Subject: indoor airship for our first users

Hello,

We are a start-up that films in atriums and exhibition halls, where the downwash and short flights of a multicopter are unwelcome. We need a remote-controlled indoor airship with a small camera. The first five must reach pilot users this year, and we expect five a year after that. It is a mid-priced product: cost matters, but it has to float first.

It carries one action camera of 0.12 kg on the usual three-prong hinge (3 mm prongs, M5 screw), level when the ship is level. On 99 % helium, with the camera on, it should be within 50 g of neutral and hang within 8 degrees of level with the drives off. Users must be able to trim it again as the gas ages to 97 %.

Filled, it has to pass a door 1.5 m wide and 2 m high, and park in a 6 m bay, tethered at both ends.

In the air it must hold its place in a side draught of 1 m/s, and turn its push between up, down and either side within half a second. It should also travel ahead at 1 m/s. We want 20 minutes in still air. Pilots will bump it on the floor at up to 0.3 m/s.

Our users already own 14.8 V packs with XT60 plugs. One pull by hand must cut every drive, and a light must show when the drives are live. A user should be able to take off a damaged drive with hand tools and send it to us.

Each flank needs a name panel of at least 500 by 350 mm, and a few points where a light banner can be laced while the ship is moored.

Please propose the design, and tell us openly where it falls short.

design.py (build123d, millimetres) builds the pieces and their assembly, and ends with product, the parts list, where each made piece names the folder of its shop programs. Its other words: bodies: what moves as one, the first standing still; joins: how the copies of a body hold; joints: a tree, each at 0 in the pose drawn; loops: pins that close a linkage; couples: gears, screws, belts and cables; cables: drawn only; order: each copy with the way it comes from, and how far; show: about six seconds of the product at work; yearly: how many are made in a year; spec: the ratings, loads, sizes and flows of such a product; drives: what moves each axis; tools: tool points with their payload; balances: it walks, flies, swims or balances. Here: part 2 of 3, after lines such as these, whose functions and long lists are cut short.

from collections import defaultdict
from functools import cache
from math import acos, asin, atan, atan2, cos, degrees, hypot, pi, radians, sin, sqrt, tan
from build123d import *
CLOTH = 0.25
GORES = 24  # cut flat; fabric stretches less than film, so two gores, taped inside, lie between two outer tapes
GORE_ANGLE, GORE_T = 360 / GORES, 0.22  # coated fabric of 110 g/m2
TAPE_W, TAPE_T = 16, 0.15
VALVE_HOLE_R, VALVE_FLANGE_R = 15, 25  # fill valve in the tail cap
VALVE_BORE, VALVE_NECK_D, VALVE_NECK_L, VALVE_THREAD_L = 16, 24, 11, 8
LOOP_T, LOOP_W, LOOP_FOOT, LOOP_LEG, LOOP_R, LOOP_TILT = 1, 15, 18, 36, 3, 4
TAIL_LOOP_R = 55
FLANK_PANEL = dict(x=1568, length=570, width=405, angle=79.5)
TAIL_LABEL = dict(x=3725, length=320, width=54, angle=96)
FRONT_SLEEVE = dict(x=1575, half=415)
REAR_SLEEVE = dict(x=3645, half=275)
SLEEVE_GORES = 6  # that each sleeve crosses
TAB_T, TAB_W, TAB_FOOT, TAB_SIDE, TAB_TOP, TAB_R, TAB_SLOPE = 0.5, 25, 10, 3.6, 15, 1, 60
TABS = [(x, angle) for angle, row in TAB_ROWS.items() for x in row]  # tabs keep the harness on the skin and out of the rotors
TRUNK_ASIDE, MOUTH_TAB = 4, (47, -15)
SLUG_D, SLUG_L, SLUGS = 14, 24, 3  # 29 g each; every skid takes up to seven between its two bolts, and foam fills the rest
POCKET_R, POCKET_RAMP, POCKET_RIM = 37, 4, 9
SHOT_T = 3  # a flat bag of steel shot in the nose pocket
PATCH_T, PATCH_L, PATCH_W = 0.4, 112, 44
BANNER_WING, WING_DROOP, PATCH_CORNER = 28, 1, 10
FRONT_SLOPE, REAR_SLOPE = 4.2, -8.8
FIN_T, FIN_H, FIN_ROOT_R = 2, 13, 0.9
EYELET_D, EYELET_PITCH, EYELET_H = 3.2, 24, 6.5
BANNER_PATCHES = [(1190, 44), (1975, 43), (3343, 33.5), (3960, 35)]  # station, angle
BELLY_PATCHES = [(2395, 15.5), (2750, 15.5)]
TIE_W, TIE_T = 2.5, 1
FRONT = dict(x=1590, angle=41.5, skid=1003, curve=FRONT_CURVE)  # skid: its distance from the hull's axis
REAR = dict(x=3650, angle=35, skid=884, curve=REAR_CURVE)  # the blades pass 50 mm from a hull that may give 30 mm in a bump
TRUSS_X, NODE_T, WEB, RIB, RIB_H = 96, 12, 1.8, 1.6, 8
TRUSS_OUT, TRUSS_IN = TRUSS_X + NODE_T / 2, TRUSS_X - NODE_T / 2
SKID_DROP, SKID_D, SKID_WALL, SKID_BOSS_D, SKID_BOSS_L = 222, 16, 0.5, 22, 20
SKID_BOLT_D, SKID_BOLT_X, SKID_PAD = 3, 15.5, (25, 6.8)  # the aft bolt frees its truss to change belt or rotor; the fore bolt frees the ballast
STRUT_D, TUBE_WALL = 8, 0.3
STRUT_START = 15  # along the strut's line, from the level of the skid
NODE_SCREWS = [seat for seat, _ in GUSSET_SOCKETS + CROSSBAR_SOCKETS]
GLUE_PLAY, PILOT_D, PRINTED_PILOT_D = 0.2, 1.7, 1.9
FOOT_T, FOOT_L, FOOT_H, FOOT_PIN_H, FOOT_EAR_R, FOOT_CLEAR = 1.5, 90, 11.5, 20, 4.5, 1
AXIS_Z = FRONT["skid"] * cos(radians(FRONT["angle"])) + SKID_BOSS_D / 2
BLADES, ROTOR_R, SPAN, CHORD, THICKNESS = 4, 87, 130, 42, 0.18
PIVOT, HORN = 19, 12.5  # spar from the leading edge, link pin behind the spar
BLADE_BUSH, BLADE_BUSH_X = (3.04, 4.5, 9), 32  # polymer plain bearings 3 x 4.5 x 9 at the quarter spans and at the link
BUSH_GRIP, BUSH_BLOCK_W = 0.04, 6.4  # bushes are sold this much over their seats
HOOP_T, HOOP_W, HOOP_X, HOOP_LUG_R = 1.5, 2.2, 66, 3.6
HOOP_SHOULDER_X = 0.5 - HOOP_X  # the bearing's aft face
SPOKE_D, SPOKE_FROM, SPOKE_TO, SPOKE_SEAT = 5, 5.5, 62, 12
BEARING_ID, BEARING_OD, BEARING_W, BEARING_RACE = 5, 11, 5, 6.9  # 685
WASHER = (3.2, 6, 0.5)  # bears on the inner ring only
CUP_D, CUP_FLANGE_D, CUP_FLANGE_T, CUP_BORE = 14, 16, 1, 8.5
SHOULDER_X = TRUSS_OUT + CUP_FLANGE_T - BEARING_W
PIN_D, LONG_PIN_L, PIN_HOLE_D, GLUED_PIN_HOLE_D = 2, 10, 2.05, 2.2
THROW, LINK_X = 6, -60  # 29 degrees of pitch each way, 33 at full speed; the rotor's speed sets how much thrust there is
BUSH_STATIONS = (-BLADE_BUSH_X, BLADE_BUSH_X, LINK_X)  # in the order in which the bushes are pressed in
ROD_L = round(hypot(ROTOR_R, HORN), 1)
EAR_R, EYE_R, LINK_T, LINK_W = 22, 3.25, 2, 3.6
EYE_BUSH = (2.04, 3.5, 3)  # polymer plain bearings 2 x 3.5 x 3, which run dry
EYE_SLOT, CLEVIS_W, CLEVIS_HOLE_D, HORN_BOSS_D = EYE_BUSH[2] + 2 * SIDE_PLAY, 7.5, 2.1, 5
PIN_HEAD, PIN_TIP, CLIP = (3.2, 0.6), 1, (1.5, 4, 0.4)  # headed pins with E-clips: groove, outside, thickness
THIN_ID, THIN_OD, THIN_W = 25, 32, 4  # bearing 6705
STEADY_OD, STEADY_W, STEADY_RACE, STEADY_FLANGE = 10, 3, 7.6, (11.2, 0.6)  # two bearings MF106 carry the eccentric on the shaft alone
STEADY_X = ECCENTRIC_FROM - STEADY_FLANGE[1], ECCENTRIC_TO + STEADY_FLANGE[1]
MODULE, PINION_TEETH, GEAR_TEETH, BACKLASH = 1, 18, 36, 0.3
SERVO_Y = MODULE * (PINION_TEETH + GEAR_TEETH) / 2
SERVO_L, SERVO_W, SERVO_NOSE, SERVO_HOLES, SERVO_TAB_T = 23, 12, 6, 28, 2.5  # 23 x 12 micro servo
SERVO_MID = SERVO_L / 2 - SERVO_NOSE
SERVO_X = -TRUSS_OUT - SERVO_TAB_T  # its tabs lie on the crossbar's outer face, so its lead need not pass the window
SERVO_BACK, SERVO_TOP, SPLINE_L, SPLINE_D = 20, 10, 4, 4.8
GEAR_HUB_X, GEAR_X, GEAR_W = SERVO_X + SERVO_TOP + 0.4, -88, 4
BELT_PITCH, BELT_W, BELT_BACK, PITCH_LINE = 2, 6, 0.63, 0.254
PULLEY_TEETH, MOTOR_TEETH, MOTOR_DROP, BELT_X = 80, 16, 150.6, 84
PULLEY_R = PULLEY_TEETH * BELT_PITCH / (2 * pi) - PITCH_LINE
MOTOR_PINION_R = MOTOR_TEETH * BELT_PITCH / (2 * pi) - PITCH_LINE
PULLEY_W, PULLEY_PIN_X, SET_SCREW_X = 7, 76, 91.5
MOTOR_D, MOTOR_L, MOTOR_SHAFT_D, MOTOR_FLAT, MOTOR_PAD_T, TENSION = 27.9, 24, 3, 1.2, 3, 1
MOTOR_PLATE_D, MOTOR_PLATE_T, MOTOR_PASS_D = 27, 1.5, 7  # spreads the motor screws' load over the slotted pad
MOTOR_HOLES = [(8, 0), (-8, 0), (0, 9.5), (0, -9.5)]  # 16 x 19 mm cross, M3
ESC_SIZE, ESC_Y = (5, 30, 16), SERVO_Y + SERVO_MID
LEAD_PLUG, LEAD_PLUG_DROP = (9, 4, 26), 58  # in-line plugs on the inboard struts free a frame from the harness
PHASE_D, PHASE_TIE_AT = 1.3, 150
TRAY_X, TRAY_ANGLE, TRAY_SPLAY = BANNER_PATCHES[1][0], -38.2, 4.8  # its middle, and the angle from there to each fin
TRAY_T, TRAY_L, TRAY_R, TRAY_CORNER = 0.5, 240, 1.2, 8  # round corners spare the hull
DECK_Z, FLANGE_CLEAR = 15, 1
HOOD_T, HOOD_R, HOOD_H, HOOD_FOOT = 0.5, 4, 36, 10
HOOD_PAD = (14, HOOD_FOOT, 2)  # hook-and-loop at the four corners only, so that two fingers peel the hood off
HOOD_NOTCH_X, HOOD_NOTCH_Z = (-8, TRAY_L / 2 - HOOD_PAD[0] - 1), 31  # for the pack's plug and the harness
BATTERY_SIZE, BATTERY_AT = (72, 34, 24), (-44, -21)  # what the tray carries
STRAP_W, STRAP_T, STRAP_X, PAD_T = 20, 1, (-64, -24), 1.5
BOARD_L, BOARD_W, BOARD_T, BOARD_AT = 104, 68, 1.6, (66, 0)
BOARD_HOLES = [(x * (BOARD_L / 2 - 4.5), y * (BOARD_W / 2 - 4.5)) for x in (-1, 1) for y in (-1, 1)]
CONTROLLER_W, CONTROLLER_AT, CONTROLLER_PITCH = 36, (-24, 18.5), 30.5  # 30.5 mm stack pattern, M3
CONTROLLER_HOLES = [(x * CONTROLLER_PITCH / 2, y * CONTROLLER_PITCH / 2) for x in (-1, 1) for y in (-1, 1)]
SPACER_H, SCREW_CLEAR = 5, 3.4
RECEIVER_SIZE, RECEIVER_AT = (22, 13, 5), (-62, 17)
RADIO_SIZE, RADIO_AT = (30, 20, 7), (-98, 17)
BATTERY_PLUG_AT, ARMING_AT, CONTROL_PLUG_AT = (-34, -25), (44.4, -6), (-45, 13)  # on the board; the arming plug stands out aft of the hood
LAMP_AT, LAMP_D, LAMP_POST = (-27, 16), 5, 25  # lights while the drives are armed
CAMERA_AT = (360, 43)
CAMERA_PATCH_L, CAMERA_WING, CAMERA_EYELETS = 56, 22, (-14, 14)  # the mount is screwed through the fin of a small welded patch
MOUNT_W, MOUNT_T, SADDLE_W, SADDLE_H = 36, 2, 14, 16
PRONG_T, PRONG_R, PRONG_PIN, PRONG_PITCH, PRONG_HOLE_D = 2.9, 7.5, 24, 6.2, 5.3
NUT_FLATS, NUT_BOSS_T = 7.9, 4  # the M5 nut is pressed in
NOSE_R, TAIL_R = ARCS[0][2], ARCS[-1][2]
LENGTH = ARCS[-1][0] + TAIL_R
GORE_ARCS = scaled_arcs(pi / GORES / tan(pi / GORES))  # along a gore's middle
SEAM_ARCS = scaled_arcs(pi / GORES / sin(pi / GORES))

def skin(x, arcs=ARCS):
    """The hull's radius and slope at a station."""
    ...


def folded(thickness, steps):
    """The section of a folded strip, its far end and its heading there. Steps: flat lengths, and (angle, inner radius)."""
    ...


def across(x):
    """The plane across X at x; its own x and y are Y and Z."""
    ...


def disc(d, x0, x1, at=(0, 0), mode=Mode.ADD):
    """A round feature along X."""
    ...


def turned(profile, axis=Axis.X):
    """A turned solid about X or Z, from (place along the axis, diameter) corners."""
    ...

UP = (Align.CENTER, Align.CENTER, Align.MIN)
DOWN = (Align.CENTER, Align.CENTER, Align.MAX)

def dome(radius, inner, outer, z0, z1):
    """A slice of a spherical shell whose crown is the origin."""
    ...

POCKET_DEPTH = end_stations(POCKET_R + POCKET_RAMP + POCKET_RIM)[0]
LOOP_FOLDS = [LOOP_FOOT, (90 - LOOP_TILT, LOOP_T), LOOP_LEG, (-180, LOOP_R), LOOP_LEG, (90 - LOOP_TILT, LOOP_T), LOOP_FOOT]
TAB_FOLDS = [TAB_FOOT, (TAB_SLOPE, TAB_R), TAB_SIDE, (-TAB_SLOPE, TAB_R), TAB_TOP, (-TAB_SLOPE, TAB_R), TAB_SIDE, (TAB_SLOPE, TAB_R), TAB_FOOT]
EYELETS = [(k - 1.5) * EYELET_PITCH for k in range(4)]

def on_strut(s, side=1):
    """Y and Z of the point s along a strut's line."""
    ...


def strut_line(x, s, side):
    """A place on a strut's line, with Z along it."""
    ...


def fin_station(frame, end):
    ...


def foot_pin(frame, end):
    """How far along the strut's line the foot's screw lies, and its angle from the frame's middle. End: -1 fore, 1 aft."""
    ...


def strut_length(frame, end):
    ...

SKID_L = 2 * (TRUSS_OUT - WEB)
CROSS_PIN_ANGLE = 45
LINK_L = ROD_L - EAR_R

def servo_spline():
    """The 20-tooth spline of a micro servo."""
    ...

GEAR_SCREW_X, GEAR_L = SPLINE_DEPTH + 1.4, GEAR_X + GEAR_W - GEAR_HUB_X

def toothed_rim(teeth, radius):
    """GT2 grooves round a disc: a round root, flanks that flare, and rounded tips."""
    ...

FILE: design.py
# ---------------------------------------------------------------- tray and camera mount
def tray_section():
    """Y and Z of a flange's inner edge, the flange's length, and the flat deck's width. The skin under the deck's middle is the origin."""
    r, lean, aside = skin(TRAY_X)[0], radians(TRAY_SPLAY), FIN_T / 2 + TRAY_T
    reach = r + PATCH_T + FLANGE_CLEAR
    y, z = aside * cos(lean) - reach * sin(lean), reach * cos(lean) + aside * sin(lean) - r
    flange = (DECK_Z - TRAY_T - TRAY_R * (1 + sin(lean)) - z) / cos(lean)
    return (y, z), flange, -2 * (y - flange * sin(lean) + TRAY_R * cos(lean))


TRAY_START, TRAY_FLANGE, TRAY_DECK = tray_section()
TRAY_FOLDS = [TRAY_FLANGE, (-90 - TRAY_SPLAY, TRAY_R), TRAY_DECK, (-90 - TRAY_SPLAY, TRAY_R), TRAY_FLANGE]
STACK_HOLES = [(at[0] + x, at[1] + y) for at, holes in ((BOARD_AT, BOARD_HOLES), (CONTROLLER_AT, CONTROLLER_HOLES)) for x, y in holes]
STRAP_Y = [BATTERY_AT[1] + side * (BATTERY_SIZE[1] + STRAP_T) / 2 for side in (1, -1)]


def deck_cutouts():
    with BuildSketch() as holes:
        with Locations(STACK_HOLES):
            Circle(SCREW_CLEAR / 2)
        with Locations([(x, y) for x in STRAP_X for y in STRAP_Y]):
            SlotCenterToCenter(STRAP_W, STRAP_T + 0.6)
        with Locations(BOARD_AT):
            with GridLocations(44, 0, 2, 1):
                RectangleRounded(38, 48, 6)
        with Locations(BATTERY_AT):
            RectangleRounded(14, 24, 6)
            with Locations((-BATTERY_SIZE[0] / 2 - 18, 3)):
                RectangleRounded(28, 36, 6)
        with Locations(CONTROLLER_AT):
            Circle(12)
    return holes.sketch


def make_tray():
    """A channel whose flanges lie inside the two fins."""
    flange = Pos(0, *TRAY_START) * Rot(TRAY_SPLAY, 0, 0)
    with BuildPart() as tray:
        with BuildSketch(across(0)):
            with Locations(Pos(*TRAY_START) * Rot(0, 0, 90 + TRAY_SPLAY)):
                add(folded(TRAY_T, TRAY_FOLDS)[0])
        extrude(amount=TRAY_L / 2, both=True)
        fillet(tray.edges().filter_by(lambda e: abs(e.length - TRAY_T) < 1e-4).sort_by(Axis.Z)[:4], TRAY_CORNER)
        with BuildSketch(Plane.XY.offset(DECK_Z)):
            add(deck_cutouts())
        extrude(amount=-TRAY_T, mode=Mode.SUBTRACT)
        with Locations([Rot(0, 0, turn) * flange * Pos(x, 0, EYELET_H - FLANGE_CLEAR) * Rot(90, 0, 0) for turn in (0, 180) for x in EYELETS]):
            Cylinder(EYELET_D / 2, 4 * TRAY_T, mode=Mode.SUBTRACT)
    return tray.part


HOOD_WALL = HOOD_H - HOOD_R - TRAY_R - HOOD_T
HOOD_TOP = TRAY_DECK - 2 * (HOOD_FOOT + TRAY_R + HOOD_T + HOOD_R)
HOOD_FOLDS = [HOOD_FOOT, (90, TRAY_R), HOOD_WALL, (-90, HOOD_R), HOOD_TOP, (-90, HOOD_R), HOOD_WALL, (90, TRAY_R), HOOD_FOOT]
HOOD_NOTCH_L, LAMP_HOLE_D = HOOD_NOTCH_X[1] - HOOD_NOTCH_X[0], LAMP_D + 3
LAMP_HOLE_AT = (BOARD_AT[0] + LAMP_AT[0], BOARD_AT[1] + LAMP_AT[1])


def make_hood():
    """Open at both ends, and held on the deck by hook-and-loop; the deck is z = 0."""
    with BuildPart() as hood:
        with BuildSketch(across(0)):
            with Locations((-TRAY_DECK / 2, HOOD_PAD[2])):
                add(folded(HOOD_T, HOOD_FOLDS)[0])
        extrude(amount=TRAY_L / 2, both=True)
        with BuildSketch(Plane.XZ):
            with Locations((HOOD_NOTCH_X[0], HOOD_NOTCH_Z)):
                RectangleRounded(HOOD_NOTCH_L, 2 * HOOD_H, 4, align=(Align.MIN, Align.MAX))
        extrude(amount=TRAY_DECK, mode=Mode.SUBTRACT)
        with Locations((*LAMP_HOLE_AT, HOOD_H)):
            Cylinder(LAMP_HOLE_D / 2, HOOD_R, align=UP, mode=Mode.SUBTRACT)
    return hood.part


BOARD_CORNER, BOARD_HOLE_D = 3, 3.2
XT60_PIN_D, XT60_PITCH = 2.7, 7.2  # XT60PW board sockets, which lie flat


def make_power_board():
    with BuildPart() as board:
        with BuildSketch():
            RectangleRounded(BOARD_L, BOARD_W, BOARD_CORNER)
            with Locations(BOARD_HOLES):
                Circle(BOARD_HOLE_D / 2, mode=Mode.SUBTRACT)
            with Locations(Pos(*ARMING_AT), Pos(*BATTERY_PLUG_AT) * Rot(0, 0, -90)), GridLocations(0, XT60_PITCH, 1, 2):
                Circle(XT60_PIN_D / 2, mode=Mode.SUBTRACT)
        extrude(amount=BOARD_T)
    return board.part


PLUMB = Pos(0, 0, EYELET_H) * Rot(0, skin(CAMERA_AT[0])[1], 0) * Rot(-CAMERA_AT[1], 0, 0) * Rot(0, 0, 180)  # in the mount: Z straight down, Y level to starboard
CHEEK = PRONG_PITCH + PRONG_T / 2
NUT_SEAT = PLUMB * Pos(0, -CHEEK, PRONG_PIN) * Rot(90, 0, 0)


def make_camera_mount():
    """A saddle over the fin, which runs along X. The prongs' middle plane passes through the eyelets, so the camera doesn't twist the patch."""
    with BuildPart() as mount:
        with BuildSketch(Plane(NUT_SEAT).offset(NUT_BOSS_T)):
            Circle(PRONG_R)
            Rectangle(2 * PRONG_R, 2 * PRONG_PIN, align=(Align.CENTER, Align.MAX))
            Circle(PRONG_HOLE_D / 2, mode=Mode.SUBTRACT)
        extrude(amount=-2 * CHEEK - NUT_BOSS_T)
        split(bisect_by=Plane.XY)
        with Locations([PLUMB * Pos(0, side * PRONG_PITCH / 2, PRONG_PIN) for side in (-1, 1)]):
            Box(2 * PRONG_R + 2, PRONG_PITCH - PRONG_T, 2 * PRONG_R + 2, mode=Mode.SUBTRACT)
        with BuildSketch(Plane(NUT_SEAT)):
            RegularPolygon(NUT_FLATS / 2, 6, major_radius=False)
        extrude(amount=NUT_BOSS_T, mode=Mode.SUBTRACT)
        with BuildSketch():
            RectangleRounded(MOUNT_W, MOUNT_W, 6)
        extrude(amount=MOUNT_T)
        with BuildSketch(across(0)) as saddle:
            Rectangle(SADDLE_W, SADDLE_H, align=(Align.CENTER, Align.MIN))
            fillet(saddle.vertices().group_by(Axis.Y)[-1], 5)
        extrude(amount=MOUNT_W / 2, both=True)
        with BuildSketch(across(0)):
            Rectangle(FIN_T + GLUE_PLAY, FIN_H, align=(Align.CENTER, Align.MIN))
            Trapezoid(FIN_T + 2, 1, 45, align=(Align.CENTER, Align.MIN))
        extrude(amount=MOUNT_W, both=True, mode=Mode.SUBTRACT)
        with Locations([Pos(x, 0, EYELET_H) * Rot(-90, 0, 0) for x in CAMERA_EYELETS]):
            Cylinder(PRINTED_PILOT_D / 2, SADDLE_W / 2, align=UP, mode=Mode.SUBTRACT)
            Cylinder(1.25, SADDLE_W / 2, align=DOWN, mode=Mode.SUBTRACT)
    return mount.part


# ---------------------------------------------------------------- bought parts
def headed_screw(d, length, head_d, head_h, key=None):
    """A button head with a hexagon socket, or without a key a pan head with a cross recess."""
    tip = 0.12 * d if d != 2.2 else 1.76
    with BuildPart() as screw:
        with BuildSketch(Plane.XZ):
            with BuildLine():
                Polyline((0.21 * head_d, head_h), (0, head_h), (0, -length), (max(d / 2 - tip, 0.2), -length), (d / 2, tip - length),
                         (d / 2, 0), (head_d / 2, 0), (head_d / 2, 0.25))
                RadiusArc((head_d / 2, 0.25), (0.21 * head_d, head_h), -0.45 * head_d)
            make_face()
        revolve(axis=Axis.Z)
        with BuildSketch(Plane.XY.offset(head_h)):
            if key:
                RegularPolygon(key / 2, 6, major_radius=False)
            else:
                Rectangle(2, 0.5)
                Rectangle(0.5, 2)
        extrude(amount=-1, mode=Mode.SUBTRACT)
    return screw.part


def make_m3_screw(length):
    return headed_screw(3, length, 5.7, 1.65, key=2)


def make_tapping_screw(length):
    return headed_screw(2.2, length, 4.2, 1.8)


def make_gear_screw():
    return headed_screw(2, 5, 4, 1.6)


def make_set_screw():
    with BuildPart() as screw:
        add(turned([(0, 0), (0, 3), (-3.64, 3), (-4, 2.3), (-4, 0)], Axis.Z))
        with BuildSketch():
            RegularPolygon(0.75, 6, major_radius=False)
        extrude(amount=-1.5, mode=Mode.SUBTRACT)
    return screw.part


def make_nut(d, flats, height, collar=0):
    """A hexagon nut, with or without the collar of a nylon insert."""
    with BuildPart() as nut:
        with BuildSketch():
            RegularPolygon(flats / 2, 6, major_radius=False)
        extrude(amount=height)
        if collar:
            top, round_d = height + collar, 0.95 * flats
            add(turned([(height, 0), (height, round_d), (top - collar / 4, round_d), (top, 0.8 * flats), (top, 0)], Axis.Z))
        Cylinder(d / 2, height + collar, align=UP, mode=Mode.SUBTRACT)
    return nut.part


CLIP_AT = CLEVIS_W + 0.15


def make_short_pin():
    """The head's underside is z = 0, and the shank points along +Z."""
    (head_d, head_h), (groove_d, _, clip_t) = PIN_HEAD, CLIP
    near, far = CLIP_AT - 0.025, CLIP_AT + clip_t + 0.025
    tip = CLIP_AT + clip_t + PIN_TIP
    return turned([(-head_h, 0), (-head_h, head_d), (0, head_d), (0, PIN_D), (near, PIN_D), (near, groove_d), (far, groove_d), (far, PIN_D),
                   (tip - 0.3, PIN_D), (tip, PIN_D - 0.6), (tip, 0)], Axis.Z)


def make_pin_clip():
    """Its mouth is toward +X."""
    groove_d, outside, thickness = CLIP
    with BuildPart() as clip:
        with BuildSketch():
            Circle(outside / 2)
            Circle(groove_d / 2, mode=Mode.SUBTRACT)
            Rectangle(outside, 0.85 * groove_d, align=(Align.MIN, Align.CENTER), mode=Mode.SUBTRACT)
        extrude(amount=thickness)
    return clip.part


def make_bush(bore, seat, length):
    return make_ring(bore, seat + BUSH_GRIP, length)


def make_long_pin():
    return turned([(0, 0), (0, PIN_D - 0.4), (0.2, PIN_D), (LONG_PIN_L - 0.2, PIN_D), (LONG_PIN_L, PIN_D - 0.4), (LONG_PIN_L, 0)], Axis.Z)


def make_ring(bore, outside, width):
    return turned([(0, bore), (0, outside), (width, outside), (width, bore)], Axis.Z)


def make_steady_outer():
    """The flanged face is z = 0."""
    flange_d, flange_t = STEADY_FLANGE
    bore = STEADY_RACE + 0.1
    return turned([(0, bore), (0, flange_d), (flange_t, flange_d), (flange_t, STEADY_OD), (STEADY_W, STEADY_OD), (STEADY_W, bore)], Axis.Z)


def make_cable_tie(grip):
    """A tie through two eyelets, round a stack that reaches from x = 0 to grip."""
    span = EYELET_PITCH - 2 * TIE_T
    with BuildPart() as tie:
        with BuildSketch():
            with Locations((grip / 2, 0)):
                RectangleRounded(grip + 2 * TIE_T, span + 2 * TIE_T, TIE_T)
                Rectangle(grip, span, mode=Mode.SUBTRACT)
        extrude(amount=TIE_W / 2, both=True)
        with Locations((-1.75, span / 2 - 4, 0)):
            Box(3.5, 4.5, 4.5)
    return tie.part


def make_lead_tie(width, reach, corner):
    """A tie round a strut, which is the Z axis, and round what lies on the strut's +Y side."""
    with BuildPart() as tie:
        for grow, mode in ((TIE_T, Mode.ADD), (0, Mode.SUBTRACT)):
            with BuildSketch() as loop:
                with Locations((0, reach / 2)):
                    Rectangle(width + 2 * grow, STRUT_D + reach + 2 * grow)
                fillet(loop.vertices().group_by(Axis.Y)[0], STRUT_D / 2 - 0.05 + grow)
                fillet(loop.vertices().group_by(Axis.Y)[-1], corner + grow)
            extrude(amount=TIE_W / 2, both=True, mode=mode)
        with Locations((width / 2 + 0.3, reach / 2, 0)):
            Box(3.5, 4.5, 4.5, align=(Align.MIN, Align.CENTER, Align.CENTER))
    return tie.part


def make_motor_stator():
    """The base is x = 0, and the bell is aft of it."""
    with BuildPart() as stator:
        add(turned([(0, 3.1), (0, 24), (2, MOTOR_D), (4.5, MOTOR_D), (4.5, 10), (8, 10), (8, 22), (MOTOR_L - 6, 22), (MOTOR_L - 6, 3.1)]))
        for at in MOTOR_HOLES:
            disc(3, 0, 4.5, at, Mode.SUBTRACT)
    return stator.part


MOTOR_SHAFT_L = TRUSS_OUT - BELT_X + 4


def make_motor_bell():
    with BuildPart() as bell:
        add(turned([(-MOTOR_SHAFT_L, 0), (-MOTOR_SHAFT_L, MOTOR_SHAFT_D), (MOTOR_L - 5.8, MOTOR_SHAFT_D), (MOTOR_L - 5.8, 8), (MOTOR_L - 4, 8),
                    (MOTOR_L - 4, 22.6), (5, 22.6), (5, MOTOR_D), (MOTOR_L - 3.5, MOTOR_D), (MOTOR_L - 1, 20), (MOTOR_L - 1, 9), (MOTOR_L, 9), (MOTOR_L, 0)]))
        with Locations((-3, 0, MOTOR_FLAT)):
            Box(MOTOR_SHAFT_L, 4, 1, align=(Align.MAX, Align.CENTER, Align.MIN), mode=Mode.SUBTRACT)
        with BuildSketch(across(MOTOR_L - 5)):
            with PolarLocations(8, 5):
                Circle(2.6)
        extrude(amount=5, mode=Mode.SUBTRACT)
    return bell.part


def make_motor_pinion():
    with BuildPart() as pinion:
        with BuildSketch(across(BELT_X - 4)):
            add(toothed_rim(MOTOR_TEETH, MOTOR_PINION_R))
        extrude(amount=8)
        disc(12, BELT_X + 4, SET_SCREW_X + 3.5)
        disc(MOTOR_SHAFT_D, 0, TRUSS_OUT, mode=Mode.SUBTRACT)
        with Locations((SET_SCREW_X, 0, 0)):
            Cylinder(1.5, 7, align=UP, mode=Mode.SUBTRACT)
    return pinion.part


def belt_outline(grow):
    big, small = PULLEY_R + grow, MOTOR_PINION_R + grow
    lean = asin((big - small) / MOTOR_DROP)
    top, foot = (big * cos(lean), -big * sin(lean)), (small * cos(lean), -MOTOR_DROP - small * sin(lean))
    with BuildSketch() as outline:
        with BuildLine():
            ThreePointArc(top, (0, big), (-top[0], top[1]))
            Line((-top[0], top[1]), (-foot[0], foot[1]))
            ThreePointArc((-foot[0], foot[1]), (0, -MOTOR_DROP - small), foot)
            Line(foot, top)
        make_face()
    return outline.sketch


def make_belt():
    with BuildPart() as belt:
        with BuildSketch(across(BELT_X)):
            add(belt_outline(BELT_BACK))
            add(belt_outline(0), mode=Mode.SUBTRACT)
        extrude(amount=BELT_W / 2, both=True)
    return belt.part


def make_servo_case():
    """The output is the X axis; the tabs' outer face is x = 0, and the case reaches along +Z."""
    with BuildPart() as case:
        with BuildSketch(across(-SERVO_BACK)):
            with Locations((0, SERVO_MID)):
                RectangleRounded(SERVO_W, SERVO_L, 1)
        extrude(amount=SERVO_BACK + 6.5)
        with BuildSketch(across(0)):
            with Locations((0, SERVO_MID)):
                RectangleRounded(SERVO_W, SERVO_HOLES + 4.5, 1)
                with GridLocations(0, SERVO_HOLES, 1, 2):
                    Circle(1.15, mode=Mode.SUBTRACT)
        extrude(amount=SERVO_TAB_T)
        disc(SERVO_W - 0.4, 0, SERVO_TOP)
        disc(5.5, 0, SERVO_TOP - 0.5, (0, 6.5))
        disc(SPLINE_D + 0.1, SERVO_TOP - 6, SERVO_TOP, mode=Mode.SUBTRACT)
    return case.part


def make_servo_output():
    with BuildPart() as output:
        disc(SPLINE_D, SERVO_TOP - 5.9, SERVO_TOP)
        with BuildSketch(across(SERVO_TOP)):
            add(servo_spline())
        extrude(amount=SPLINE_L)
        disc(2, SERVO_TOP + SPLINE_L - 5, SERVO_TOP + SPLINE_L, mode=Mode.SUBTRACT)
    return output.part


def make_block(size, corner=1.5):
    """A sleeved or cased unit that stands on z = 0."""
    with BuildPart() as block:
        Box(*size, align=UP)
        fillet(block.edges().filter_by(Axis.Z), corner)
    return block.part


def make_battery_strap():
    w, h = BATTERY_SIZE[1], BATTERY_SIZE[2] + PAD_T + TRAY_T
    with BuildPart() as piece:
        with BuildSketch(across(0)):
            with Locations((0, h / 2 - TRAY_T)):
                RectangleRounded(w + 2 * STRAP_T, h + 2 * STRAP_T, STRAP_T)
                Rectangle(w, h, mode=Mode.SUBTRACT)
        extrude(amount=STRAP_W / 2, both=True)
    return piece.part


def make_flight_controller():
    with BuildPart() as unit:
        with BuildSketch():
            RectangleRounded(CONTROLLER_W, CONTROLLER_W, 2.5)
            with Locations(CONTROLLER_HOLES):
                Circle(BOARD_HOLE_D / 2, mode=Mode.SUBTRACT)
        extrude(amount=BOARD_T)
        with Locations((0, 0, BOARD_T)):
            Box(10, 10, 1.4, align=UP)
            with GridLocations(CONTROLLER_W - 5, 0, 2, 1):
                Box(5, 18, 4, align=UP)
    return unit.part


XT60_W, XT60_H, XT60_NOSE, XT60_GRIP = 15.6, 8.2, (8, 13.8, 6.4), 0.04
XT60_BACK, XT60_MALE_L, XT60_FEMALE_L = 2, 16.4, 7.6  # from the pins of a board socket to its back, and to the face that its mate meets
XT60_PLUG_L = 8
ALONG = (Align.MIN, Align.CENTER, Align.CENTER)


def xt60(back, face, male):
    """One half of an XT60 pair, along X from its back to its mating face: a male shroud, or a female nose beyond the face."""
    with BuildPart() as half:
        with BuildSketch(across(back)):
            RectangleRounded(XT60_W, XT60_H, 1.5)
        extrude(amount=face - back)
        with Locations((face - XT60_NOSE[0] * male, 0, 0)):
            if male:
                Box(*XT60_NOSE, align=ALONG, mode=Mode.SUBTRACT)
            else:
                Box(XT60_NOSE[0], XT60_NOSE[1] + XT60_GRIP, XT60_NOSE[2] + XT60_GRIP, align=ALONG)
    return half.part


def make_board_socket(face, male):
    """Lies on the board, which is z = 0, with its mouth toward +X."""
    with BuildPart() as socket:
        with Locations((0, 0, XT60_H / 2)):
            add(xt60(-XT60_BACK, face, male))
        with GridLocations(0, XT60_PITCH, 1, 2):
            Cylinder(XT60_PIN_D / 2 - 0.1, BOARD_T + 1, align=DOWN)
    return socket.part


def make_pack_plug():
    return xt60(-XT60_PLUG_L, 0, male=False)


def make_arming_plug():
    """A male half whose wire loop is also the ring that a finger pulls."""
    back, wire_d, loop_r = -XT60_NOSE[0] - XT60_PLUG_L, 3.4, 11
    with BuildPart() as plug:
        add(xt60(back, 0, male=True))
        with Locations((back - sqrt(loop_r**2 - (XT60_PITCH / 2) ** 2), 0, 0)):
            Torus(loop_r, wire_d / 2)
    return plug.part


def make_lamp():
    """A 5 mm lamp on its stand-off, which rests on the board."""
    with BuildPart() as lamp:
        add(turned([(0, 0), (0, LAMP_D), (LAMP_POST, LAMP_D), (LAMP_POST, LAMP_D + 0.8), (LAMP_POST + 1, LAMP_D + 0.8), (LAMP_POST + 1, LAMP_D),
                    (LAMP_POST + 8.6, LAMP_D), (LAMP_POST + 8.6, 0)], Axis.Z))
        fillet(lamp.edges().sort_by(Axis.Z)[-1], LAMP_D / 2 - 0.2)
    return lamp.part


WAD_L = 2 * (TRUSS_OUT - SKID_BOLT_X) - SKID_BOLT_D - SLUGS * SLUG_L + 1  # the bolt sinks 1 mm into it


def make_ballast_wad():
    with BuildPart() as wad:
        Cylinder(SLUG_D / 2, WAD_L, align=UP)
    return wad.part


def make_nose_ballast():
    with BuildPart() as bag:
        add(dome(NOSE_R, 0, SHOT_T, -POCKET_DEPTH, SHOT_T + 1))
        Cylinder(POCKET_R, 4 * POCKET_DEPTH, mode=Mode.INTERSECT)
    return bag.part


def make_fill_valve():
    with BuildPart() as valve:
        add(dome(TAIL_R, -CLOTH, 1.5 - CLOTH, -6, 3))
        Cylinder(VALVE_FLANGE_R, 20, mode=Mode.INTERSECT)
        add(turned([(-12, 0), (-12, 20), (-8, VALVE_NECK_D), (VALVE_NECK_L, VALVE_NECK_D), (VALVE_NECK_L, 0)], Axis.Z))
        Cylinder(VALVE_BORE / 2, 3 * VALVE_NECK_L, mode=Mode.SUBTRACT)
    return valve.part


def make_valve_cap():
    """Screws onto the valve's neck, and seals on its rim."""
    rim, outside = VALVE_NECK_L - VALVE_THREAD_L, VALVE_NECK_D + 6
    with BuildPart() as cap:
        add(turned([(VALVE_NECK_L, 0), (VALVE_NECK_L, VALVE_NECK_D), (rim, VALVE_NECK_D), (rim, outside), (VALVE_NECK_L + 1, outside),
                    (VALVE_NECK_L + 2, outside - 2), (VALVE_NECK_L + 2, 0)], Axis.Z))
        with PolarLocations(outside / 2 + 0.6, 12):
            Cylinder(1.5, 3 * VALVE_NECK_L, mode=Mode.SUBTRACT)
    return cap.part


# ---------------------------------------------------------------- where everything stands
HULL = Pos(0, 0, AXIS_Z)
AFT, FORE = Rot(0, 90, 0), Rot(0, -90, 0)  # turn a standard part's +Z aft, or forward
places = defaultdict(list)
bodies = {"hull": []}
joins, joints, loops, couples, drives, cables, order = [], [], [], [], [], [], []


def put(piece, place, body="hull"):
    """Adds a copy, and gives its name."""
    places[piece].append(place)
    name = f"{piece}-{len(places[piece])}"
    bodies.setdefault(body, []).append(name)
    return name


def spot(place, x=0, y=0, z=0):
    return [round(v, 4) for v in (place * Pos(x, y, z)).position]


def way(place, x, y, z):
    return [round(v, 6) for v in ((place * Pos(x, y, z)).position - place.position).normalized()]


def step(names, place=None, direction=(0, 0, 1), travel=30):
    names = [names] if isinstance(names, str) else list(names)
    return {"put": names, "from": way(place, *direction), "travel": travel} if place else {"put": names}


def round_hull(angle):
    """The hull's own frame, turned so that +Z points out at this angle."""
    return HULL * Rot(180 + angle, 0, 0)


def on_skin(x, angle, lift=0, upright=False):
    """A place on the skin with X aft and Z outward: square to the skin, or upright in the plane across the hull."""
    r, slope = skin(x)
    return round_hull(angle) * Pos(x, 0, r) * Rot(0, 0 if upright else -slope, 0) * Pos(0, 0, lift)


def gore_frame(x, angle):
    """The hull's own frame, square to the gore at this angle, and shifted across to where the angle meets it at station x."""
    aside = angle % GORE_ANGLE - GORE_ANGLE / 2
    return round_hull(angle - aside) * Pos(0, -skin(x, GORE_ARCS)[0] * tan(radians(aside)), 0)


def on_gore(x, angle, lift=0):
    """A place flat on a gore, with X aft and Z outward."""
    r, slope = skin(x, GORE_ARCS)
    return gore_frame(x, angle) * Pos(x, 0, r) * Rot(0, -slope, 0) * Pos(0, 0, lift)


def seam_lift(x):
    return skin(x, SEAM_ARCS)[0] - skin(x)[0]


def seams_between(a0, a1, margin=0.4):
    """The angles of the seams on the way from one angle to another, clear of both."""
    seams = [k * GORE_ANGLE for k in range(-GORES, GORES) if min(a0, a1) + margin < k * GORE_ANGLE < max(a0, a1) - margin]
    return seams if a0 < a1 else seams[::-1]


def cloth_seat(x, angle, half):
    """Where a patch that reaches half to each side lies: astride a seam, or flat on one gore."""
    reach = degrees(half / skin(x)[0])
    return on_skin(x, angle, seam_lift(x)) if seams_between(angle - reach, angle + reach) else on_gore(x, angle)


def panel_at(angle):
    return f"Hull panel-{int(angle % 360 // GORE_ANGLE) + 1}"


def by_mouth(spec, dx, ds, side=1):
    """Station and angle of a point dx aft of a sleeve's mouth, and ds beyond it."""
    r = skin(spec["x"])[0]
    return spec["x"] + dx, side * degrees(asin(spec["half"] / r) + ds / r)

def build_envelope():
    nose, tail = HULL * FORE, HULL * Pos(LENGTH, 0, 0) * AFT
    # Each seam is a butt, heat-welded to a tape. The tape bends down onto both gores; it is drawn flat across
    for k in range(GORES // 2):
        angle, group = (2 * k + 1) * GORE_ANGLE, f"gore pair {k + 1}"
        place = round_hull(angle)
        pair = [put("Hull panel", round_hull(angle + side * GORE_ANGLE / 2)) for side in (-1, 1)]
        name = put("Inner tape", place * Pos(0, 0, -TAPE_W / 2 * tan(pi / GORES)))
        joins.extend([name, panel, "weld"] for panel in pair)
        steps = [step(pair[0]), step(pair[1], place, (0, -1, 0)), step(name, place, (0, 0, -1), 700)]
        order.extend([{"group": group, "steps": steps}, step(f"@{group}", place, travel=700)])
        if k == 0:
            order.extend([step(put("Nose cap", nose), place, (1, 0, -1), 500), step(put("Tail cap", tail), place, (-1, 0, -1), 500)])
    for k in range(0, GORES, 2):
        angle = k * GORE_ANGLE
        for piece in ("Aft seam tape", "Seam tape"):
            name = put(piece, round_hull(angle))
            joins.extend([name, panel, "weld"] for panel in sorted({panel_at(angle - 1), panel_at(angle + 1)}))
            order.append(step(name, round_hull(angle), travel=700))
    ring, crown = put("Nose tape", nose), nose * Pos(0, 0, -CLOTH)
    bag, pocket = put("Nose ballast", crown), put("Nose pocket", crown)
    panels = [f"Hull panel-{k + 1}" for k in range(GORES)]
    joins.extend([[name, panel, "weld"] for name in ("Nose cap-1", "Tail cap-1", ring) for panel in panels] + [[pocket, "Nose cap-1", "weld"]])
    order.extend(step(name, nose) for name in (ring, bag, pocket))
    span = folded(LOOP_T, LOOP_FOLDS)[1].length
    foot_sag = lambda radius: (span / 2 - LOOP_FOOT / 2) ** 2 / (2 * radius) + LOOP_FOOT / 2 * sin(radians(LOOP_TILT))
    tail_lean = Pos(0, 0, -TAIL_R) * Rot(0, -degrees(asin(TAIL_LOOP_R / TAIL_R)), 0) * Pos(0, 0, TAIL_R - CLOTH)
    for under, seat, radius in ((pocket, crown * Pos(0, 0, SHOT_T + PATCH_T), NOSE_R), ("Tail cap-1", tail * tail_lean, TAIL_R)):
        loop = put("Mooring loop", seat * Rot(0, 0, 90) * Pos(-span / 2, 0, -foot_sag(radius)) * Rot(0, -LOOP_TILT, 0))
        joins.append([loop, under, "weld"])
        order.append(step(loop, seat))
    joins.append([put("Fill valve", tail), "Tail cap-1", "glue"])
    order.extend([step("Fill valve-1", tail), step(put("Valve cap", tail), tail)])
    # Panels, labels, sleeves and a tape's lapped end step over the tapes that they cross; here they lie on the skin throughout
    over_seams = lambda x, angle: round_hull(angle) * Pos(0, 0, seam_lift(x))
    for piece, spec, seat in (("Flank panel", FLANK_PANEL, over_seams), ("Tail label", TAIL_LABEL, gore_frame)):
        for angle in (-spec["angle"], spec["angle"]):
            name = put(piece, seat(spec["x"], angle))
            joins.append([name, panel_at(angle), "glue"])
            order.append(step(name, round_hull(angle), travel=200))
    for piece in ("Front sleeve", "Rear sleeve"):
        name = put(piece, round_hull(0))
        joins.extend([name, panels[k], "glue"] for k in range(-SLEEVE_GORES // 2, SLEEVE_GORES // 2))
        order.append(step(name, round_hull(0), travel=300))
    tabs = [(x, angle, 90) for x, angle in TABS]
    tabs += [(*by_mouth(spec, end * MOUTH_TAB[0], MOUTH_TAB[1]), 0) for spec in (FRONT_SLEEVE, REAR_SLEEVE) for end in (-1, 1)]
    for x, angle, turn in tabs:
        place, span = on_gore(x, angle), folded(TAB_T, TAB_FOLDS)[1].X
        name = put("Cable tab", place * Rot(0, 0, turn) * Pos(-span / 2, 0, 0))
        joins.append([name, panel_at(angle), "glue"])
        order.append(step(name, place))


def add_patch(kind, x, angle, upright=False, bare=False):
    """Gives the patch's name, and the place of its fin's root. A frame's fins stand upright; the others follow the skin."""
    turn = {"Banner": Rot(0, 0, 90), "Camera": Rot(0, 0, 90), "Front": Rot(0, FRONT_SLOPE, 0)}
    # Patches under the frames, the tray and the mount stand on the round skin, where the filled gores carry them
    seat = cloth_seat(x, angle, BANNER_WING if kind == "Banner" else PATCH_L / 2) if bare else on_skin(x, angle, upright=upright)
    place = seat if upright else seat * turn[kind]
    name = put(f"{kind} patch", place)
    joins.append([name, panel_at(angle), "weld"])
    order.append(step(name, place))
    return name, place * Pos(0, 0, PATCH_T)


def lace(piece, place, held, steps):
    """Two ties through the four eyelets of a fin; place has X through the stack and Y along the fin."""
    ties = [put(piece, place * Pos(0, y, EYELET_H)) for y in (-EYELET_PITCH, EYELET_PITCH)]
    joins.extend([tie, name, "tie"] for tie in ties for name in held)
    steps.append({"put": ties, "in_place": "tied"})


def heading(p, q):
    """The turn about X that points +Z from p to q."""
    return degrees(atan2(p[0] - q[0], q[1] - p[1]))


def ahead(p, angle, distance):
    return p[0] - distance * sin(radians(angle)), p[1] + distance * cos(radians(angle))


def link_pin(spar, anchor, length, hand):
    """Where a link of this length from anchor takes the blade, behind its spar."""
    gap = hypot(anchor[0] - spar[0], anchor[1] - spar[1])
    return ahead(spar, heading(spar, anchor) + hand * degrees(acos((HORN**2 + gap**2 - length**2) / (2 * HORN * gap))), HORN)


def hinge(name, on, moves, at, **words):
    joints.append({"name": name, "type": "hinge", "on": on, "moves": moves, "at": at, "axis": [1, 0, 0], **words})


def build_truss(unit, frame, end, name):
    """One V of struts with its gusset, crossbar and feet; gives its steps, its nodes, its inboard strut, and what laces each foot."""
    face = unit * Pos(end * TRUSS_OUT, 0, 0) * Rot(0, 0, 90 + 90 * end)
    outward = AFT if end > 0 else FORE
    gusset, bar = put("Motor gusset" if end > 0 else "Gusset", face), put("Crossbar", face)
    cup = put("Bearing cup", face * Pos(-CUP_FLANGE_T, 0, 0))
    steps, screws, feet, tubes = [step(gusset)], [], [], {}
    s, spread = foot_pin(frame, end)
    for side in (1, -1):
        line = unit * strut_line(end * TRUSS_X, STRUT_START, side)
        tube = tubes[side] = put(f"{name} {'aft' if end > 0 else 'fore'} strut", line)
        plug = put("Strut end", line * Pos(0, 0, strut_length(frame, end)) * Rot(0, 0, 90 - 90 * end))
        joins.extend([[tube, gusset, "glue"], [tube, bar, "glue"], [plug, tube, "glue"]])
        steps += [step(tube, line, travel=260)] + [step(bar, line, travel=200)] * (side > 0) + [step(plug, line)]
        screws += [put("Node screw", unit * Pos(end * TRUSS_OUT, *on_strut(seat, side)) * outward) for seat in NODE_SCREWS]
        standing, place = add_patch(name, fin_station(frame, end), frame["side"] * frame["angle"] + side * spread, upright=True)
        place = place * Rot(0, 0, 90 + 90 * end)
        foot = put("Foot", place * Pos(FIN_T / 2, 0, 0))
        screw = put("M3 screw", place * Pos(FIN_T / 2, 0, FOOT_PIN_H) * FORE)
        steps += [step(foot, unit, (end, 0, 0)), step(screw, unit, (end, 0, 0))]
        feet.append((place * Pos(-FIN_T / 2, 0, 0), (standing, foot)))
    seat = unit * Pos(end * SHOULDER_X, 0, 0) * outward
    return steps + [step(screws, unit, (end, 0, 0)), step(cup, unit, (end, 0, 0), 60)], gusset, bar, tubes[-frame["side"]], cup, seat, feet


def press_bushes(piece, held, seats, body):
    """Bushes for one copy, each pressed in along its seat's Z; gives their steps."""
    bushes = [put(piece, seat, body) for seat in seats]
    joins.extend([bush, held, "press"] for bush in bushes)
    return [step(bush, seat, travel=45) for bush, seat in zip(bushes, seats)]


def pin_eye(place, body):
    """A headed pin through the clevis at this place, and its clip, which comes from +Y; gives their steps."""
    seat = place * Pos(-CLEVIS_W / 2, 0, 0) * AFT
    pin, clip = put("Short pin", seat, body), put("Pin clip", seat * Pos(0, 0, CLIP_AT) * Rot(0, 0, -90), body)
    return [step(pin, place, (-1, 0, 0), 12), step(clip, place, (0, 1, 0), 8)]


def build_rotor(unit, tag, hand):
    """Spokes, blades and pitch linkage on their shaft; gives the steps and the copies that the frame meets.

    The spider is glued, and has cured before any moving part goes on. The front hoop's epoxy cures with the shaft in, so its bearing runs true.
    Nuts and clips hold all the rest.
    """
    rotor, eccentric, ring = f"{tag} rotor", f"{tag} eccentric", f"{tag} ring"
    at = lambda x, p, angle=0: unit * Pos(x, *p) * Rot(angle, 0, 0)
    eye = lambda place, z: place * Pos(-EYE_BUSH[2] / 2, 0, z) * AFT
    hub, shaft, pulley = (put(piece, unit, rotor) for piece in ("Hub", "Rotor shaft", "Pulley"))
    centre = (0, -THROW)
    master = heading(centre, link_pin((0, ROTOR_R), centre, ROD_L, hand))
    cam = put("Eccentric", unit * Rot(180, 0, 0), eccentric)
    inner, outer = (put(f"Ring bearing {part}", at(LINK_X - THIN_W / 2, centre) * AFT, body) for part, body in (("inner", eccentric), ("outer", ring)))
    collar = put("Pitch ring", at(LINK_X, centre, master), ring)
    joins.extend([[inner, cam, "glue"], [outer, collar, "glue"]])
    ring_steps = [step(collar), *press_bushes("Eye bush", collar, [eye(at(LINK_X, centre, master), ROD_L)], ring),
                  step([inner, outer], unit, (-1, 0, 0)), step(cam, unit, (-1, 0, 0))]
    for x, inward in zip(STEADY_X, (AFT, FORE)):
        seat = unit * Pos(x, 0, 0) * inward
        steady = [put("Steady bearing inner", seat, rotor), put("Steady bearing outer", seat, eccentric)]
        joins.append([steady[1], cam, "glue"])
        ring_steps.append(step(steady, seat, (0, 0, -1)))
    seat = unit * Pos(HOOP_SHOULDER_X, 0, 0) * FORE
    races = [put("Hoop bearing inner", seat, eccentric), put("Hoop bearing outer", seat, rotor)]
    joins.append([races[0], cam, "glue"])
    ring_steps.append(step(races, seat))
    hinge(f"{tag} rotor", "hull", rotor, spot(unit))
    hinge(f"{tag} vector", "hull", eccentric, spot(unit, GEAR_X), range=[-180, 180])
    hinge(f"{tag} ring", eccentric, ring, spot(unit, LINK_X, *centre))
    order.append({"group": ring, "steps": ring_steps})
    spider, blades, linkage, spars = [step(hub)], [], [], []
    for k in range(BLADES):
        turn, body = 360 / BLADES * k, f"{tag} blade {k + 1}"
        arm = unit * Rot(turn, 0, 0)
        spoke, fork = put("Spoke", arm * Pos(0, 0, SPOKE_FROM), rotor), put("Fork", arm, rotor)
        joins.extend([[spoke, hub, "glue"], [fork, spoke, "glue"]])
        spider += [step(spoke, arm), step(fork, arm)]
        spar_at, anchor = ahead((0, 0), turn, ROTOR_R), ahead(centre, master + turn, EAR_R * (k > 0))
        pin_at = link_pin(spar_at, anchor, LINK_L if k else ROD_L, hand)
        pitched = at(0, spar_at, heading(spar_at, pin_at))
        blade, spar = put("Blade", pitched, body), put("Spar", at(0, spar_at), rotor)
        seats = [pitched * (AFT if x > 0 else FORE) * Pos(0, 0, abs(x) - BLADE_BUSH[2] / 2) for x in BUSH_STATIONS]
        order.append({"group": body, "steps": [step(blade), *press_bushes("Blade bush", blade, seats, body)]})
        hinge(body, rotor, body, spot(unit, 0, *spar_at))
        blades += [step(f"@{body}", pitched, (0, -hand, 0)), step(spar, unit, (1, 0, 0), SPAN + 10)]
        spars.append(spar_at)
        line = at(LINK_X, anchor, heading(anchor, pin_at))
        if k:
            rod = f"{tag} link {k + 1}"
            link = put("Pitch link", line, rod)
            order.append({"group": rod, "steps": [step(link), *press_bushes("Eye bush", link, [eye(line, 0), eye(line, LINK_L)], rod)]})
            hinge(rod, ring, rod, spot(line))
            linkage += [step(f"@{rod}", line, travel=90), *pin_eye(at(LINK_X, anchor, master + turn), ring)]
        else:
            rod = ring
            linkage.append({"put": [f"@{ring}"], "path": [[12 * v for v in way(line, 0, 0, -1)], [-60, 0, 0]]})
        linkage += pin_eye(pitched * Pos(LINK_X, 0, HORN), body)
        loops.append({"between": [rod, body], "at": spot(unit, LINK_X, *pin_at), "axis": [1, 0, 0]})
    steps = [*spider, *blades, *linkage]
    for end, outward in ((-1, FORE), (1, AFT)):
        hoop = put("Hoop", unit * Pos(end * (HOOP_X + HOOP_T / 2), 0, 0), rotor)
        if end < 0:
            joins.append([hoop, races[1], "glue"])
        nuts = [put("Spar nut", at(end * (HOOP_X + HOOP_T), spar_at) * outward, rotor) for spar_at in spars]
        steps += [step(hoop, unit, (end, 0, 0), 50), step(nuts, unit, (end, 0, 0), 10)]
    steps += [step(shaft, unit, (1, 0, 0), 200), step(pulley, unit, (1, 0, 0), 50)]
    for x, wheel in ((0, hub), (PULLEY_PIN_X, pulley)):
        place = unit * Pos(x, 0, 0) * Rot(CROSS_PIN_ANGLE, 0, 0)
        pin = put("Long pin", place * Pos(0, 0, -LONG_PIN_L / 2), rotor)
        joins.extend([[pin, wheel, "glue"], [pin, shaft, "glue"]])
        steps.append(step(pin, place, travel=110))
    return steps, shaft, pulley, cam


def build_unit(frame, name, side):
    """One frame with its rotor. The port and starboard rotors turn opposite ways, and each servo sits outboard.

    Every machine screw without a lock nut gets a thread locker that is safe on plastics. All bushes run dry.
    """
    tag = f"{name.lower()} {'starboard' if side > 0 else 'port'}"
    frame = dict(frame, side=side)
    unit = HULL * Rot(side * frame["angle"], 0, 0) * Pos(frame["x"], 0, SKID_DROP - frame["skid"])
    fore, aft = (-1, 0, 0), (1, 0, 0)
    rotor_steps, shaft, pulley, cam = build_rotor(unit, tag, side)
    skid = put("Skid", unit * Pos(0, 0, -SKID_DROP))
    steps, bars, gussets, inboard, feet, shaft_ends = {}, {}, {}, {}, [], []
    for end in (-1, 1):
        steps[end], gussets[end], bars[end], inboard[end], cup, seat, laced = build_truss(unit, frame, end, name)
        inner, outer = put("Shaft bearing inner", seat, f"{tag} rotor"), put("Shaft bearing outer", seat)
        washer, screw = (put(piece, seat * Pos(0, 0, BEARING_W + z), f"{tag} rotor") for piece, z in (("End washer", 0), ("M3 screw", WASHER[2])))
        shaft_ends += [step(washer, unit, (end, 0, 0)), step(screw, unit, (end, 0, 0))]
        joins.extend([[cup, bars[end], "glue"], [outer, cup, "glue"], [screw, shaft, "glue"]])  # epoxy, retaining compound, thread locker
        steps[end].append(step([inner, outer], unit, (end, 0, 0)))
        feet += laced
    joins.append([skid, gussets[-1], "glue"])
    bolted = {}
    for end in (-1, 1):
        cross = unit * Pos(end * (TRUSS_OUT - SKID_BOLT_X), 0, -SKID_DROP) * Rot(side * 90, 0, 0)  # the head is toward the floor
        bolt, nut = put("Skid bolt", cross * Pos(0, 0, SKID_PAD[0] / 2)), put("Lock nut", cross * Rot(180, 0, 0) * Pos(0, 0, SKID_PAD[0] / 2))
        bolted[end] = [step(bolt, cross, travel=40), step(nut, cross, (0, 0, -1))]
    ballast = []
    if tag == "front starboard":
        stop = unit * Pos(TRUSS_OUT - SKID_BOLT_X - SKID_BOLT_D / 2, 0, -SKID_DROP)
        ballast = [put("Ballast slug", stop * Pos(-(k + 1) * SLUG_L, 0, 0)) for k in range(SLUGS)]
        ballast.append(put("Ballast wad", stop * Pos(-SLUGS * SLUG_L, 0, 0) * FORE))

    servo = unit * Pos(SERVO_X, side * SERVO_Y, 0) * Rot(-side * 90, 0, 0)
    case, output = put("Servo case", servo), put("Servo output", servo, f"{tag} servo")
    gear = put("Servo gear", servo * Pos(GEAR_HUB_X - SERVO_X, 0, 0), f"{tag} servo")
    gear_screw = put("Gear screw", servo * Pos(GEAR_HUB_X - SERVO_X + GEAR_SCREW_X, 0, 0) * AFT, f"{tag} servo")
    tabs = [put("Servo screw", servo * Pos(0, 0, SERVO_MID + k * SERVO_HOLES / 2) * FORE) for k in (1, -1)]
    steps[-1] += [step([case, output], unit, fore, 40), step(tabs, unit, fore), step(gear, unit, aft), step(gear_screw, unit, aft), step(skid, unit, aft)]
    hinge(f"{tag} servo", "hull", f"{tag} servo", spot(servo, SERVO_TOP))
    couples.append({"follows": f"{tag} servo", "drive": f"{tag} vector", "ratio": -PINION_TEETH / GEAR_TEETH, "between": [gear, cam]})
    drives.append({"joint": f"{tag} vector", "by": [case, output], "rated": 0.05, "peak": 0.14, "speed": 900})  # a third of stall, and stall, through 1:2

    motor = unit * Pos(TRUSS_OUT, 0, -MOTOR_DROP)
    stator, bell = put("Motor stator", motor), put("Motor bell", motor, f"{tag} motor")
    pinion = put("Motor pinion", unit * Pos(0, 0, -MOTOR_DROP), f"{tag} motor")
    grub = put("Set screw", unit * Pos(SET_SCREW_X, 0, MOTOR_FLAT + 4 - MOTOR_DROP), f"{tag} motor")
    clamp = motor * Pos(-MOTOR_PAD_T - MOTOR_PLATE_T, 0, 0)
    plate, bolts = put("Motor plate", clamp), [put("Motor screw", clamp * Pos(0, *hole) * FORE) for hole in MOTOR_HOLES]
    belt, esc = put("Belt", unit), put("Speed controller", unit * Pos(TRUSS_OUT, -side * ESC_Y, 0) * AFT)
    joins.append([esc, bars[1], "glue"])  # foam tape
    steps[1] += [step([stator, bell], unit, aft, 40), step(plate, unit, fore), step(bolts, unit, fore), step(pinion, unit, fore),
                 step(grub, unit, travel=10), step(esc, unit, aft)]
    hinge(f"{tag} motor", "hull", f"{tag} motor", spot(motor, 8))
    couples.append({"follows": f"{tag} motor", "drive": f"{tag} rotor", "between": [pinion, pulley], "belt": belt})
    # 6 A and 8 A through 5:1. Full throttle gives 2800 rpm (0.17 N m, 4.8 A) at 14.8 V, and 3100 rpm (0.21 N m, 5.7 A) on a full pack
    drives.append({"joint": f"{tag} rotor", "by": [stator, bell], "rated": 0.22, "peak": 0.3, "speed": 16800})

    order.extend([
        {"group": f"{tag} fore truss", "steps": steps[-1]}, {"group": f"{tag} aft truss", "steps": steps[1]},
        {"group": f"{tag} rotor", "steps": rotor_steps},
        {"group": tag, "steps": [step(f"@{tag} fore truss"), step(f"@{tag} rotor", unit, aft, 80),
                                 {"put": [belt], "in_place": "wound"},  # an endless belt, hung over the shaft while the frame is open
                                 step(f"@{tag} aft truss", unit, aft, 60), *bolted[1], *shaft_ends,
                                 *(step(piece, unit, fore, SKID_L + 10) for piece in ballast), *bolted[-1]]},
        step(f"@{tag}", unit, (0, 0, -1), 60)])
    for place, held in feet:
        lace("Foot tie", place, held, order)
    for end in (-1, 1):
        line = unit * strut_line(end * TRUSS_X, foot_pin(frame, end)[0] - LEAD_PLUG_DROP, -side) * Rot(0, 0, 90 - 90 * side)
        plug = put("Power plug" if end > 0 else "Servo plug", line * Pos(0, (STRUT_D + LEAD_PLUG[1]) / 2, -LEAD_PLUG[2] / 2))
        tie = put("Plug tie", line)
        joins.extend([tie, held, "tie"] for held in (plug, inboard[end]))
        order.extend([step(plug, line, (0, 1, 0)), {"put": [tie], "in_place": "tied"}])
    tie = put("Lead tie", unit * strut_line(TRUSS_X, PHASE_TIE_AT, -side) * Rot(0, 0, -90))
    joins.append([tie, inboard[1], "tie"])
    order.append({"put": [tie], "in_place": "tied"})
    return unit


def build_tray(outboard):
    """Battery, boards and radios on their tray; gives the deck's place."""
    inboard = add_patch("Banner", TRAY_X, TRAY_ANGLE + TRAY_SPLAY)  # under the tray's edge
    base = on_skin(TRAY_X, TRAY_ANGLE)
    deck = base * Pos(0, 0, DECK_Z)
    tray = put("Tray", base)
    steps = [step(tray)]
    for piece, at, holes in (("Power board", BOARD_AT, BOARD_HOLES), ("Flight controller", CONTROLLER_AT, CONTROLLER_HOLES)):
        seats = [deck * Pos(at[0] + x, at[1] + y, 0) for x, y in holes]  # the screws turn their round heads to the skin
        steps += [step([put("Stack screw", seat * Pos(0, 0, -TRAY_T) * Rot(180, 0, 0)) for seat in seats], deck, (0, 0, -1)),
                  step([put("Spacer", seat) for seat in seats], deck), step(put(piece, deck * Pos(*at, SPACER_H)), deck),
                  step([put("Lock nut", seat * Pos(0, 0, SPACER_H + BOARD_T)) for seat in seats], deck)]
    board = deck * Pos(*BOARD_AT, SPACER_H + BOARD_T)
    sockets = {"Arming": (board * Pos(*ARMING_AT), XT60_FEMALE_L), "Pack": (board * Pos(*BATTERY_PLUG_AT) * Rot(0, 0, -90), XT60_MALE_L)}
    for piece, place, on, how in (*((f"{kind} socket", place, "Power board-1", "solder") for kind, (place, _) in sockets.items()),
                                  ("Lamp", board * Pos(*LAMP_AT), "Power board-1", "solder"),
                                  ("Receiver", deck * Pos(*RECEIVER_AT), tray, "glue"), ("Telemetry radio", deck * Pos(*RADIO_AT), tray, "glue")):
        joins.append([put(piece, place), on, how])
        steps.append(step(f"{piece}-1", deck, travel=40))
    pad, battery = put("Battery pad", deck * Pos(*BATTERY_AT)), put("Battery", deck * Pos(*BATTERY_AT, PAD_T))
    joins.append([pad, tray, "glue"])
    straps = [put("Battery strap", deck * Pos(x, BATTERY_AT[1], 0)) for x in STRAP_X]
    joins.extend([name, held, "tie"] for name in straps for held in (battery, tray))  # they close on their own hooks
    steps += [step(pad, deck), step(battery, deck), {"put": straps, "in_place": "tied"}]
    order.extend([{"group": "tray", "steps": steps}, step("@tray", deck, travel=60)])
    for (standing, root), turn in ((outboard, 180), (inboard, 0)):
        lace("Tray tie", root * Rot(0, 0, turn) * Pos(-FIN_T / 2, 0, 0), (standing, tray), order)
    # Each hook-and-loop pad is two self-adhesive halves that peel apart; they are drawn as one glued piece
    hood = put("Hood", deck)
    strips = [put("Hood strip", deck * Pos(x * (TRAY_L - HOOD_PAD[0]) / 2, y * (TRAY_DECK - HOOD_FOOT) / 2, 0)) for x in (-1, 1) for y in (-1, 1)]
    joins.extend([strip, name, "glue"] for strip in strips for name in (tray, hood))
    order.extend([step(strips, deck), step(hood, deck, travel=50)])
    # Both plugs are held by their sprung contacts, and pull out along the skin with the hood on
    for kind in ("Pack", "Arming"):
        place, face = sockets[kind]
        plug = put(f"{kind} plug", place * Pos(face, 0, XT60_H / 2) * Rot(0, 0, 180))
        joins.append([plug, f"{kind} socket-1", "press"])
        order.append(step(plug, place, (1, 0, 0)))
    return deck


def build_mount():
    """Gives the point at which the payload hangs."""
    standing, _ = add_patch("Camera", *CAMERA_AT)
    place = on_skin(*CAMERA_AT, PATCH_T)
    mount, nut = put("Camera mount", place), put("Camera nut", place * NUT_SEAT)
    screws = [put("Node screw", place * Pos(x, -SADDLE_W / 2, EYELET_H) * Rot(90, 0, 0)) for x in CAMERA_EYELETS]
    joins.extend([[mount, standing, "glue"], [nut, mount, "press"]])  # tape under the base keeps it from rocking
    order.extend([{"group": "camera mount", "steps": [step(mount), step(nut, place * NUT_SEAT)]}, step("@camera mount", place), step(screws, place, (0, -1, 0))])
    return spot(place * PLUMB, 0, 0, PRONG_PIN)


build_envelope()
fins = {(x, side * angle): add_patch(kind, x, side * angle, bare=x != TRAY_X)
        for kind, spots in (("Banner", BANNER_PATCHES), ("Front", BELLY_PATCHES)) for x, angle in spots for side in (-1, 1)}
units = {(name, side): build_unit(frame, name, side) for name, frame in (("Front", FRONT), ("Rear", REAR)) for side in (-1, 1)}
DECK = build_tray(fins[TRAY_X, -BANNER_PATCHES[1][1]])
PAYLOAD_AT = build_mount()


# ---------------------------------------------------------------- harness
# Rails: 14.8 V from the 4S pack (38 A) through J1 and the arming plug J2, which cuts every drive; 5 V, 3 A (4 A peak) from U1 behind F5.
# Each motor (6 A, 8 A at most): three phases from its own 20 A speed controller, which 22 AWG twin feeds from J3 to J6 behind an 8 A fuse.
# J7 to J10: each servo's 5 V, pulse and return in 26 AWG (0.7 A stalled, potentiometer inside), and a twisted pair of 28 AWG, throttle and
# its own return, to each speed controller. That input is opto-coupled, so the drop along the motor's return wire doesn't reach the signal.
# Flight controller (gyros, barometer): 5 V, pack voltage and its eight outputs on J11; it feeds receiver and radio.
# The rotors push across the hull only. To go ahead or brake, front and rear pairs dip or raise the nose, and the ship's slight
# heaviness draws it along: 30 g at 15 degrees give 0.08 N, for about 0.8 m/s.
# Twin leads and the looms on the tray are each drawn as one round cable
LEADS = [(1, 2.8, -0.55, "black rubber"), (1, 0.8, -2.4, "white plastic"), (1, 0.8, -3.2, "black rubber"),  # truss (1 aft, -1 fore), diameter, lane, finish
         (-1, 1, 1.4, "#d0702a plastic"), (-1, 1, 2.4, "#b5332a plastic"), (-1, 1, 3.4, "#5a3420 plastic")]
MIDDLE_LANE = {1: -1.5, -1: 2.4}


def cable(d, finish, points):
    points = [Vector(*p) for p in points]
    legs = [(b - a).normalized() for a, b in zip(points, points[1:])]
    ways = [(a + b).normalized() for a, b in zip([legs[0], *legs], [*legs, legs[-1]])]
    cables.append({"d": d, "finish": finish, "through": [["hull", [round(v, 2) for v in p], [round(v, 4) for v in w]] for p, w in zip(points, ways)]})


def along_skin(route, lane, lift):
    """Points of a route of (station, angle) on the gores, shifted aside by lane, with one more at each seam that it crosses."""
    shifted = []
    for k, (x, angle) in enumerate(route):
        (x0, a0), (x1, a1) = route[max(k - 1, 0)], route[min(k + 1, len(route) - 1)]
        r = skin(x)[0]
        run = Vector(x1 - x0, radians(a1 - a0) * r).normalized()
        shifted.append((x - lane * run.Y, angle + degrees(lane * run.X / r)))
    points = shifted[:1]
    for (x0, a0), (x1, a1) in zip(shifted, shifted[1:]):
        points += [(x0 + (x1 - x0) * (seam - a0) / (a1 - a0), seam) for seam in seams_between(a0, a1)] + [(x1, a1)]
    return [spot(on_gore(x, angle, lift)) for x, angle in points]


def trunk(name, side, end):
    """The way over the skin from the tray to one truss of a frame, under every tab that it passes."""
    frame, spec, run = (FRONT, FRONT_SLEEVE, -1) if name == "Front" else (REAR, REAR_SLEEVE, 1)
    goal = spec["x"] if side > 0 else frame["x"] + end * TRUSS_X
    leave = TRAY_X + BOARD_AT[0] + run * 80
    tabs = [(x, angle) for x, angle in TABS[::run] if run * leave < run * x < run * goal]
    stations = [(leave, tabs[0][1]), *((x + run * dx, angle) for x, angle in tabs for dx in (-TAB_W / 2 - 4, TAB_W / 2 + 4))]
    if run * (goal - stations[-1][0]) > 150:
        stations.append((goal - run * 90, tabs[-1][1]))
    stations += [((x0 + x1) / 2, (a0 + a1) / 2) for (x0, a0), (x1, a1) in zip(stations, stations[1:]) if a0 != a1]
    stations.sort(reverse=run < 0)
    route = [(x, angle + run * side * degrees(TRUNK_ASIDE / skin(x)[0])) for x, angle in stations]
    if side > 0:
        turn_in = ((32, -20), (30, 8), (24, 24), (9, 26), (0, 10)) if name == "Front" else ((-16, 28), (-2, 14))
        route += [by_mouth(spec, dx, ds, -1) for dx, ds in turn_in]
        route += [(spec["x"], by_mouth(spec, 0, 3)[1] * k / 8) for k in range(-8, 9)]
        out, back = MOUTH_TAB
        route += [by_mouth(spec, end * dx, ds) for dx, ds in ((7, 18), (24, 26), (41, 18), (out, back + TAB_W / 2 + 4), (out, back - TAB_W / 2 - 4))]
    return route
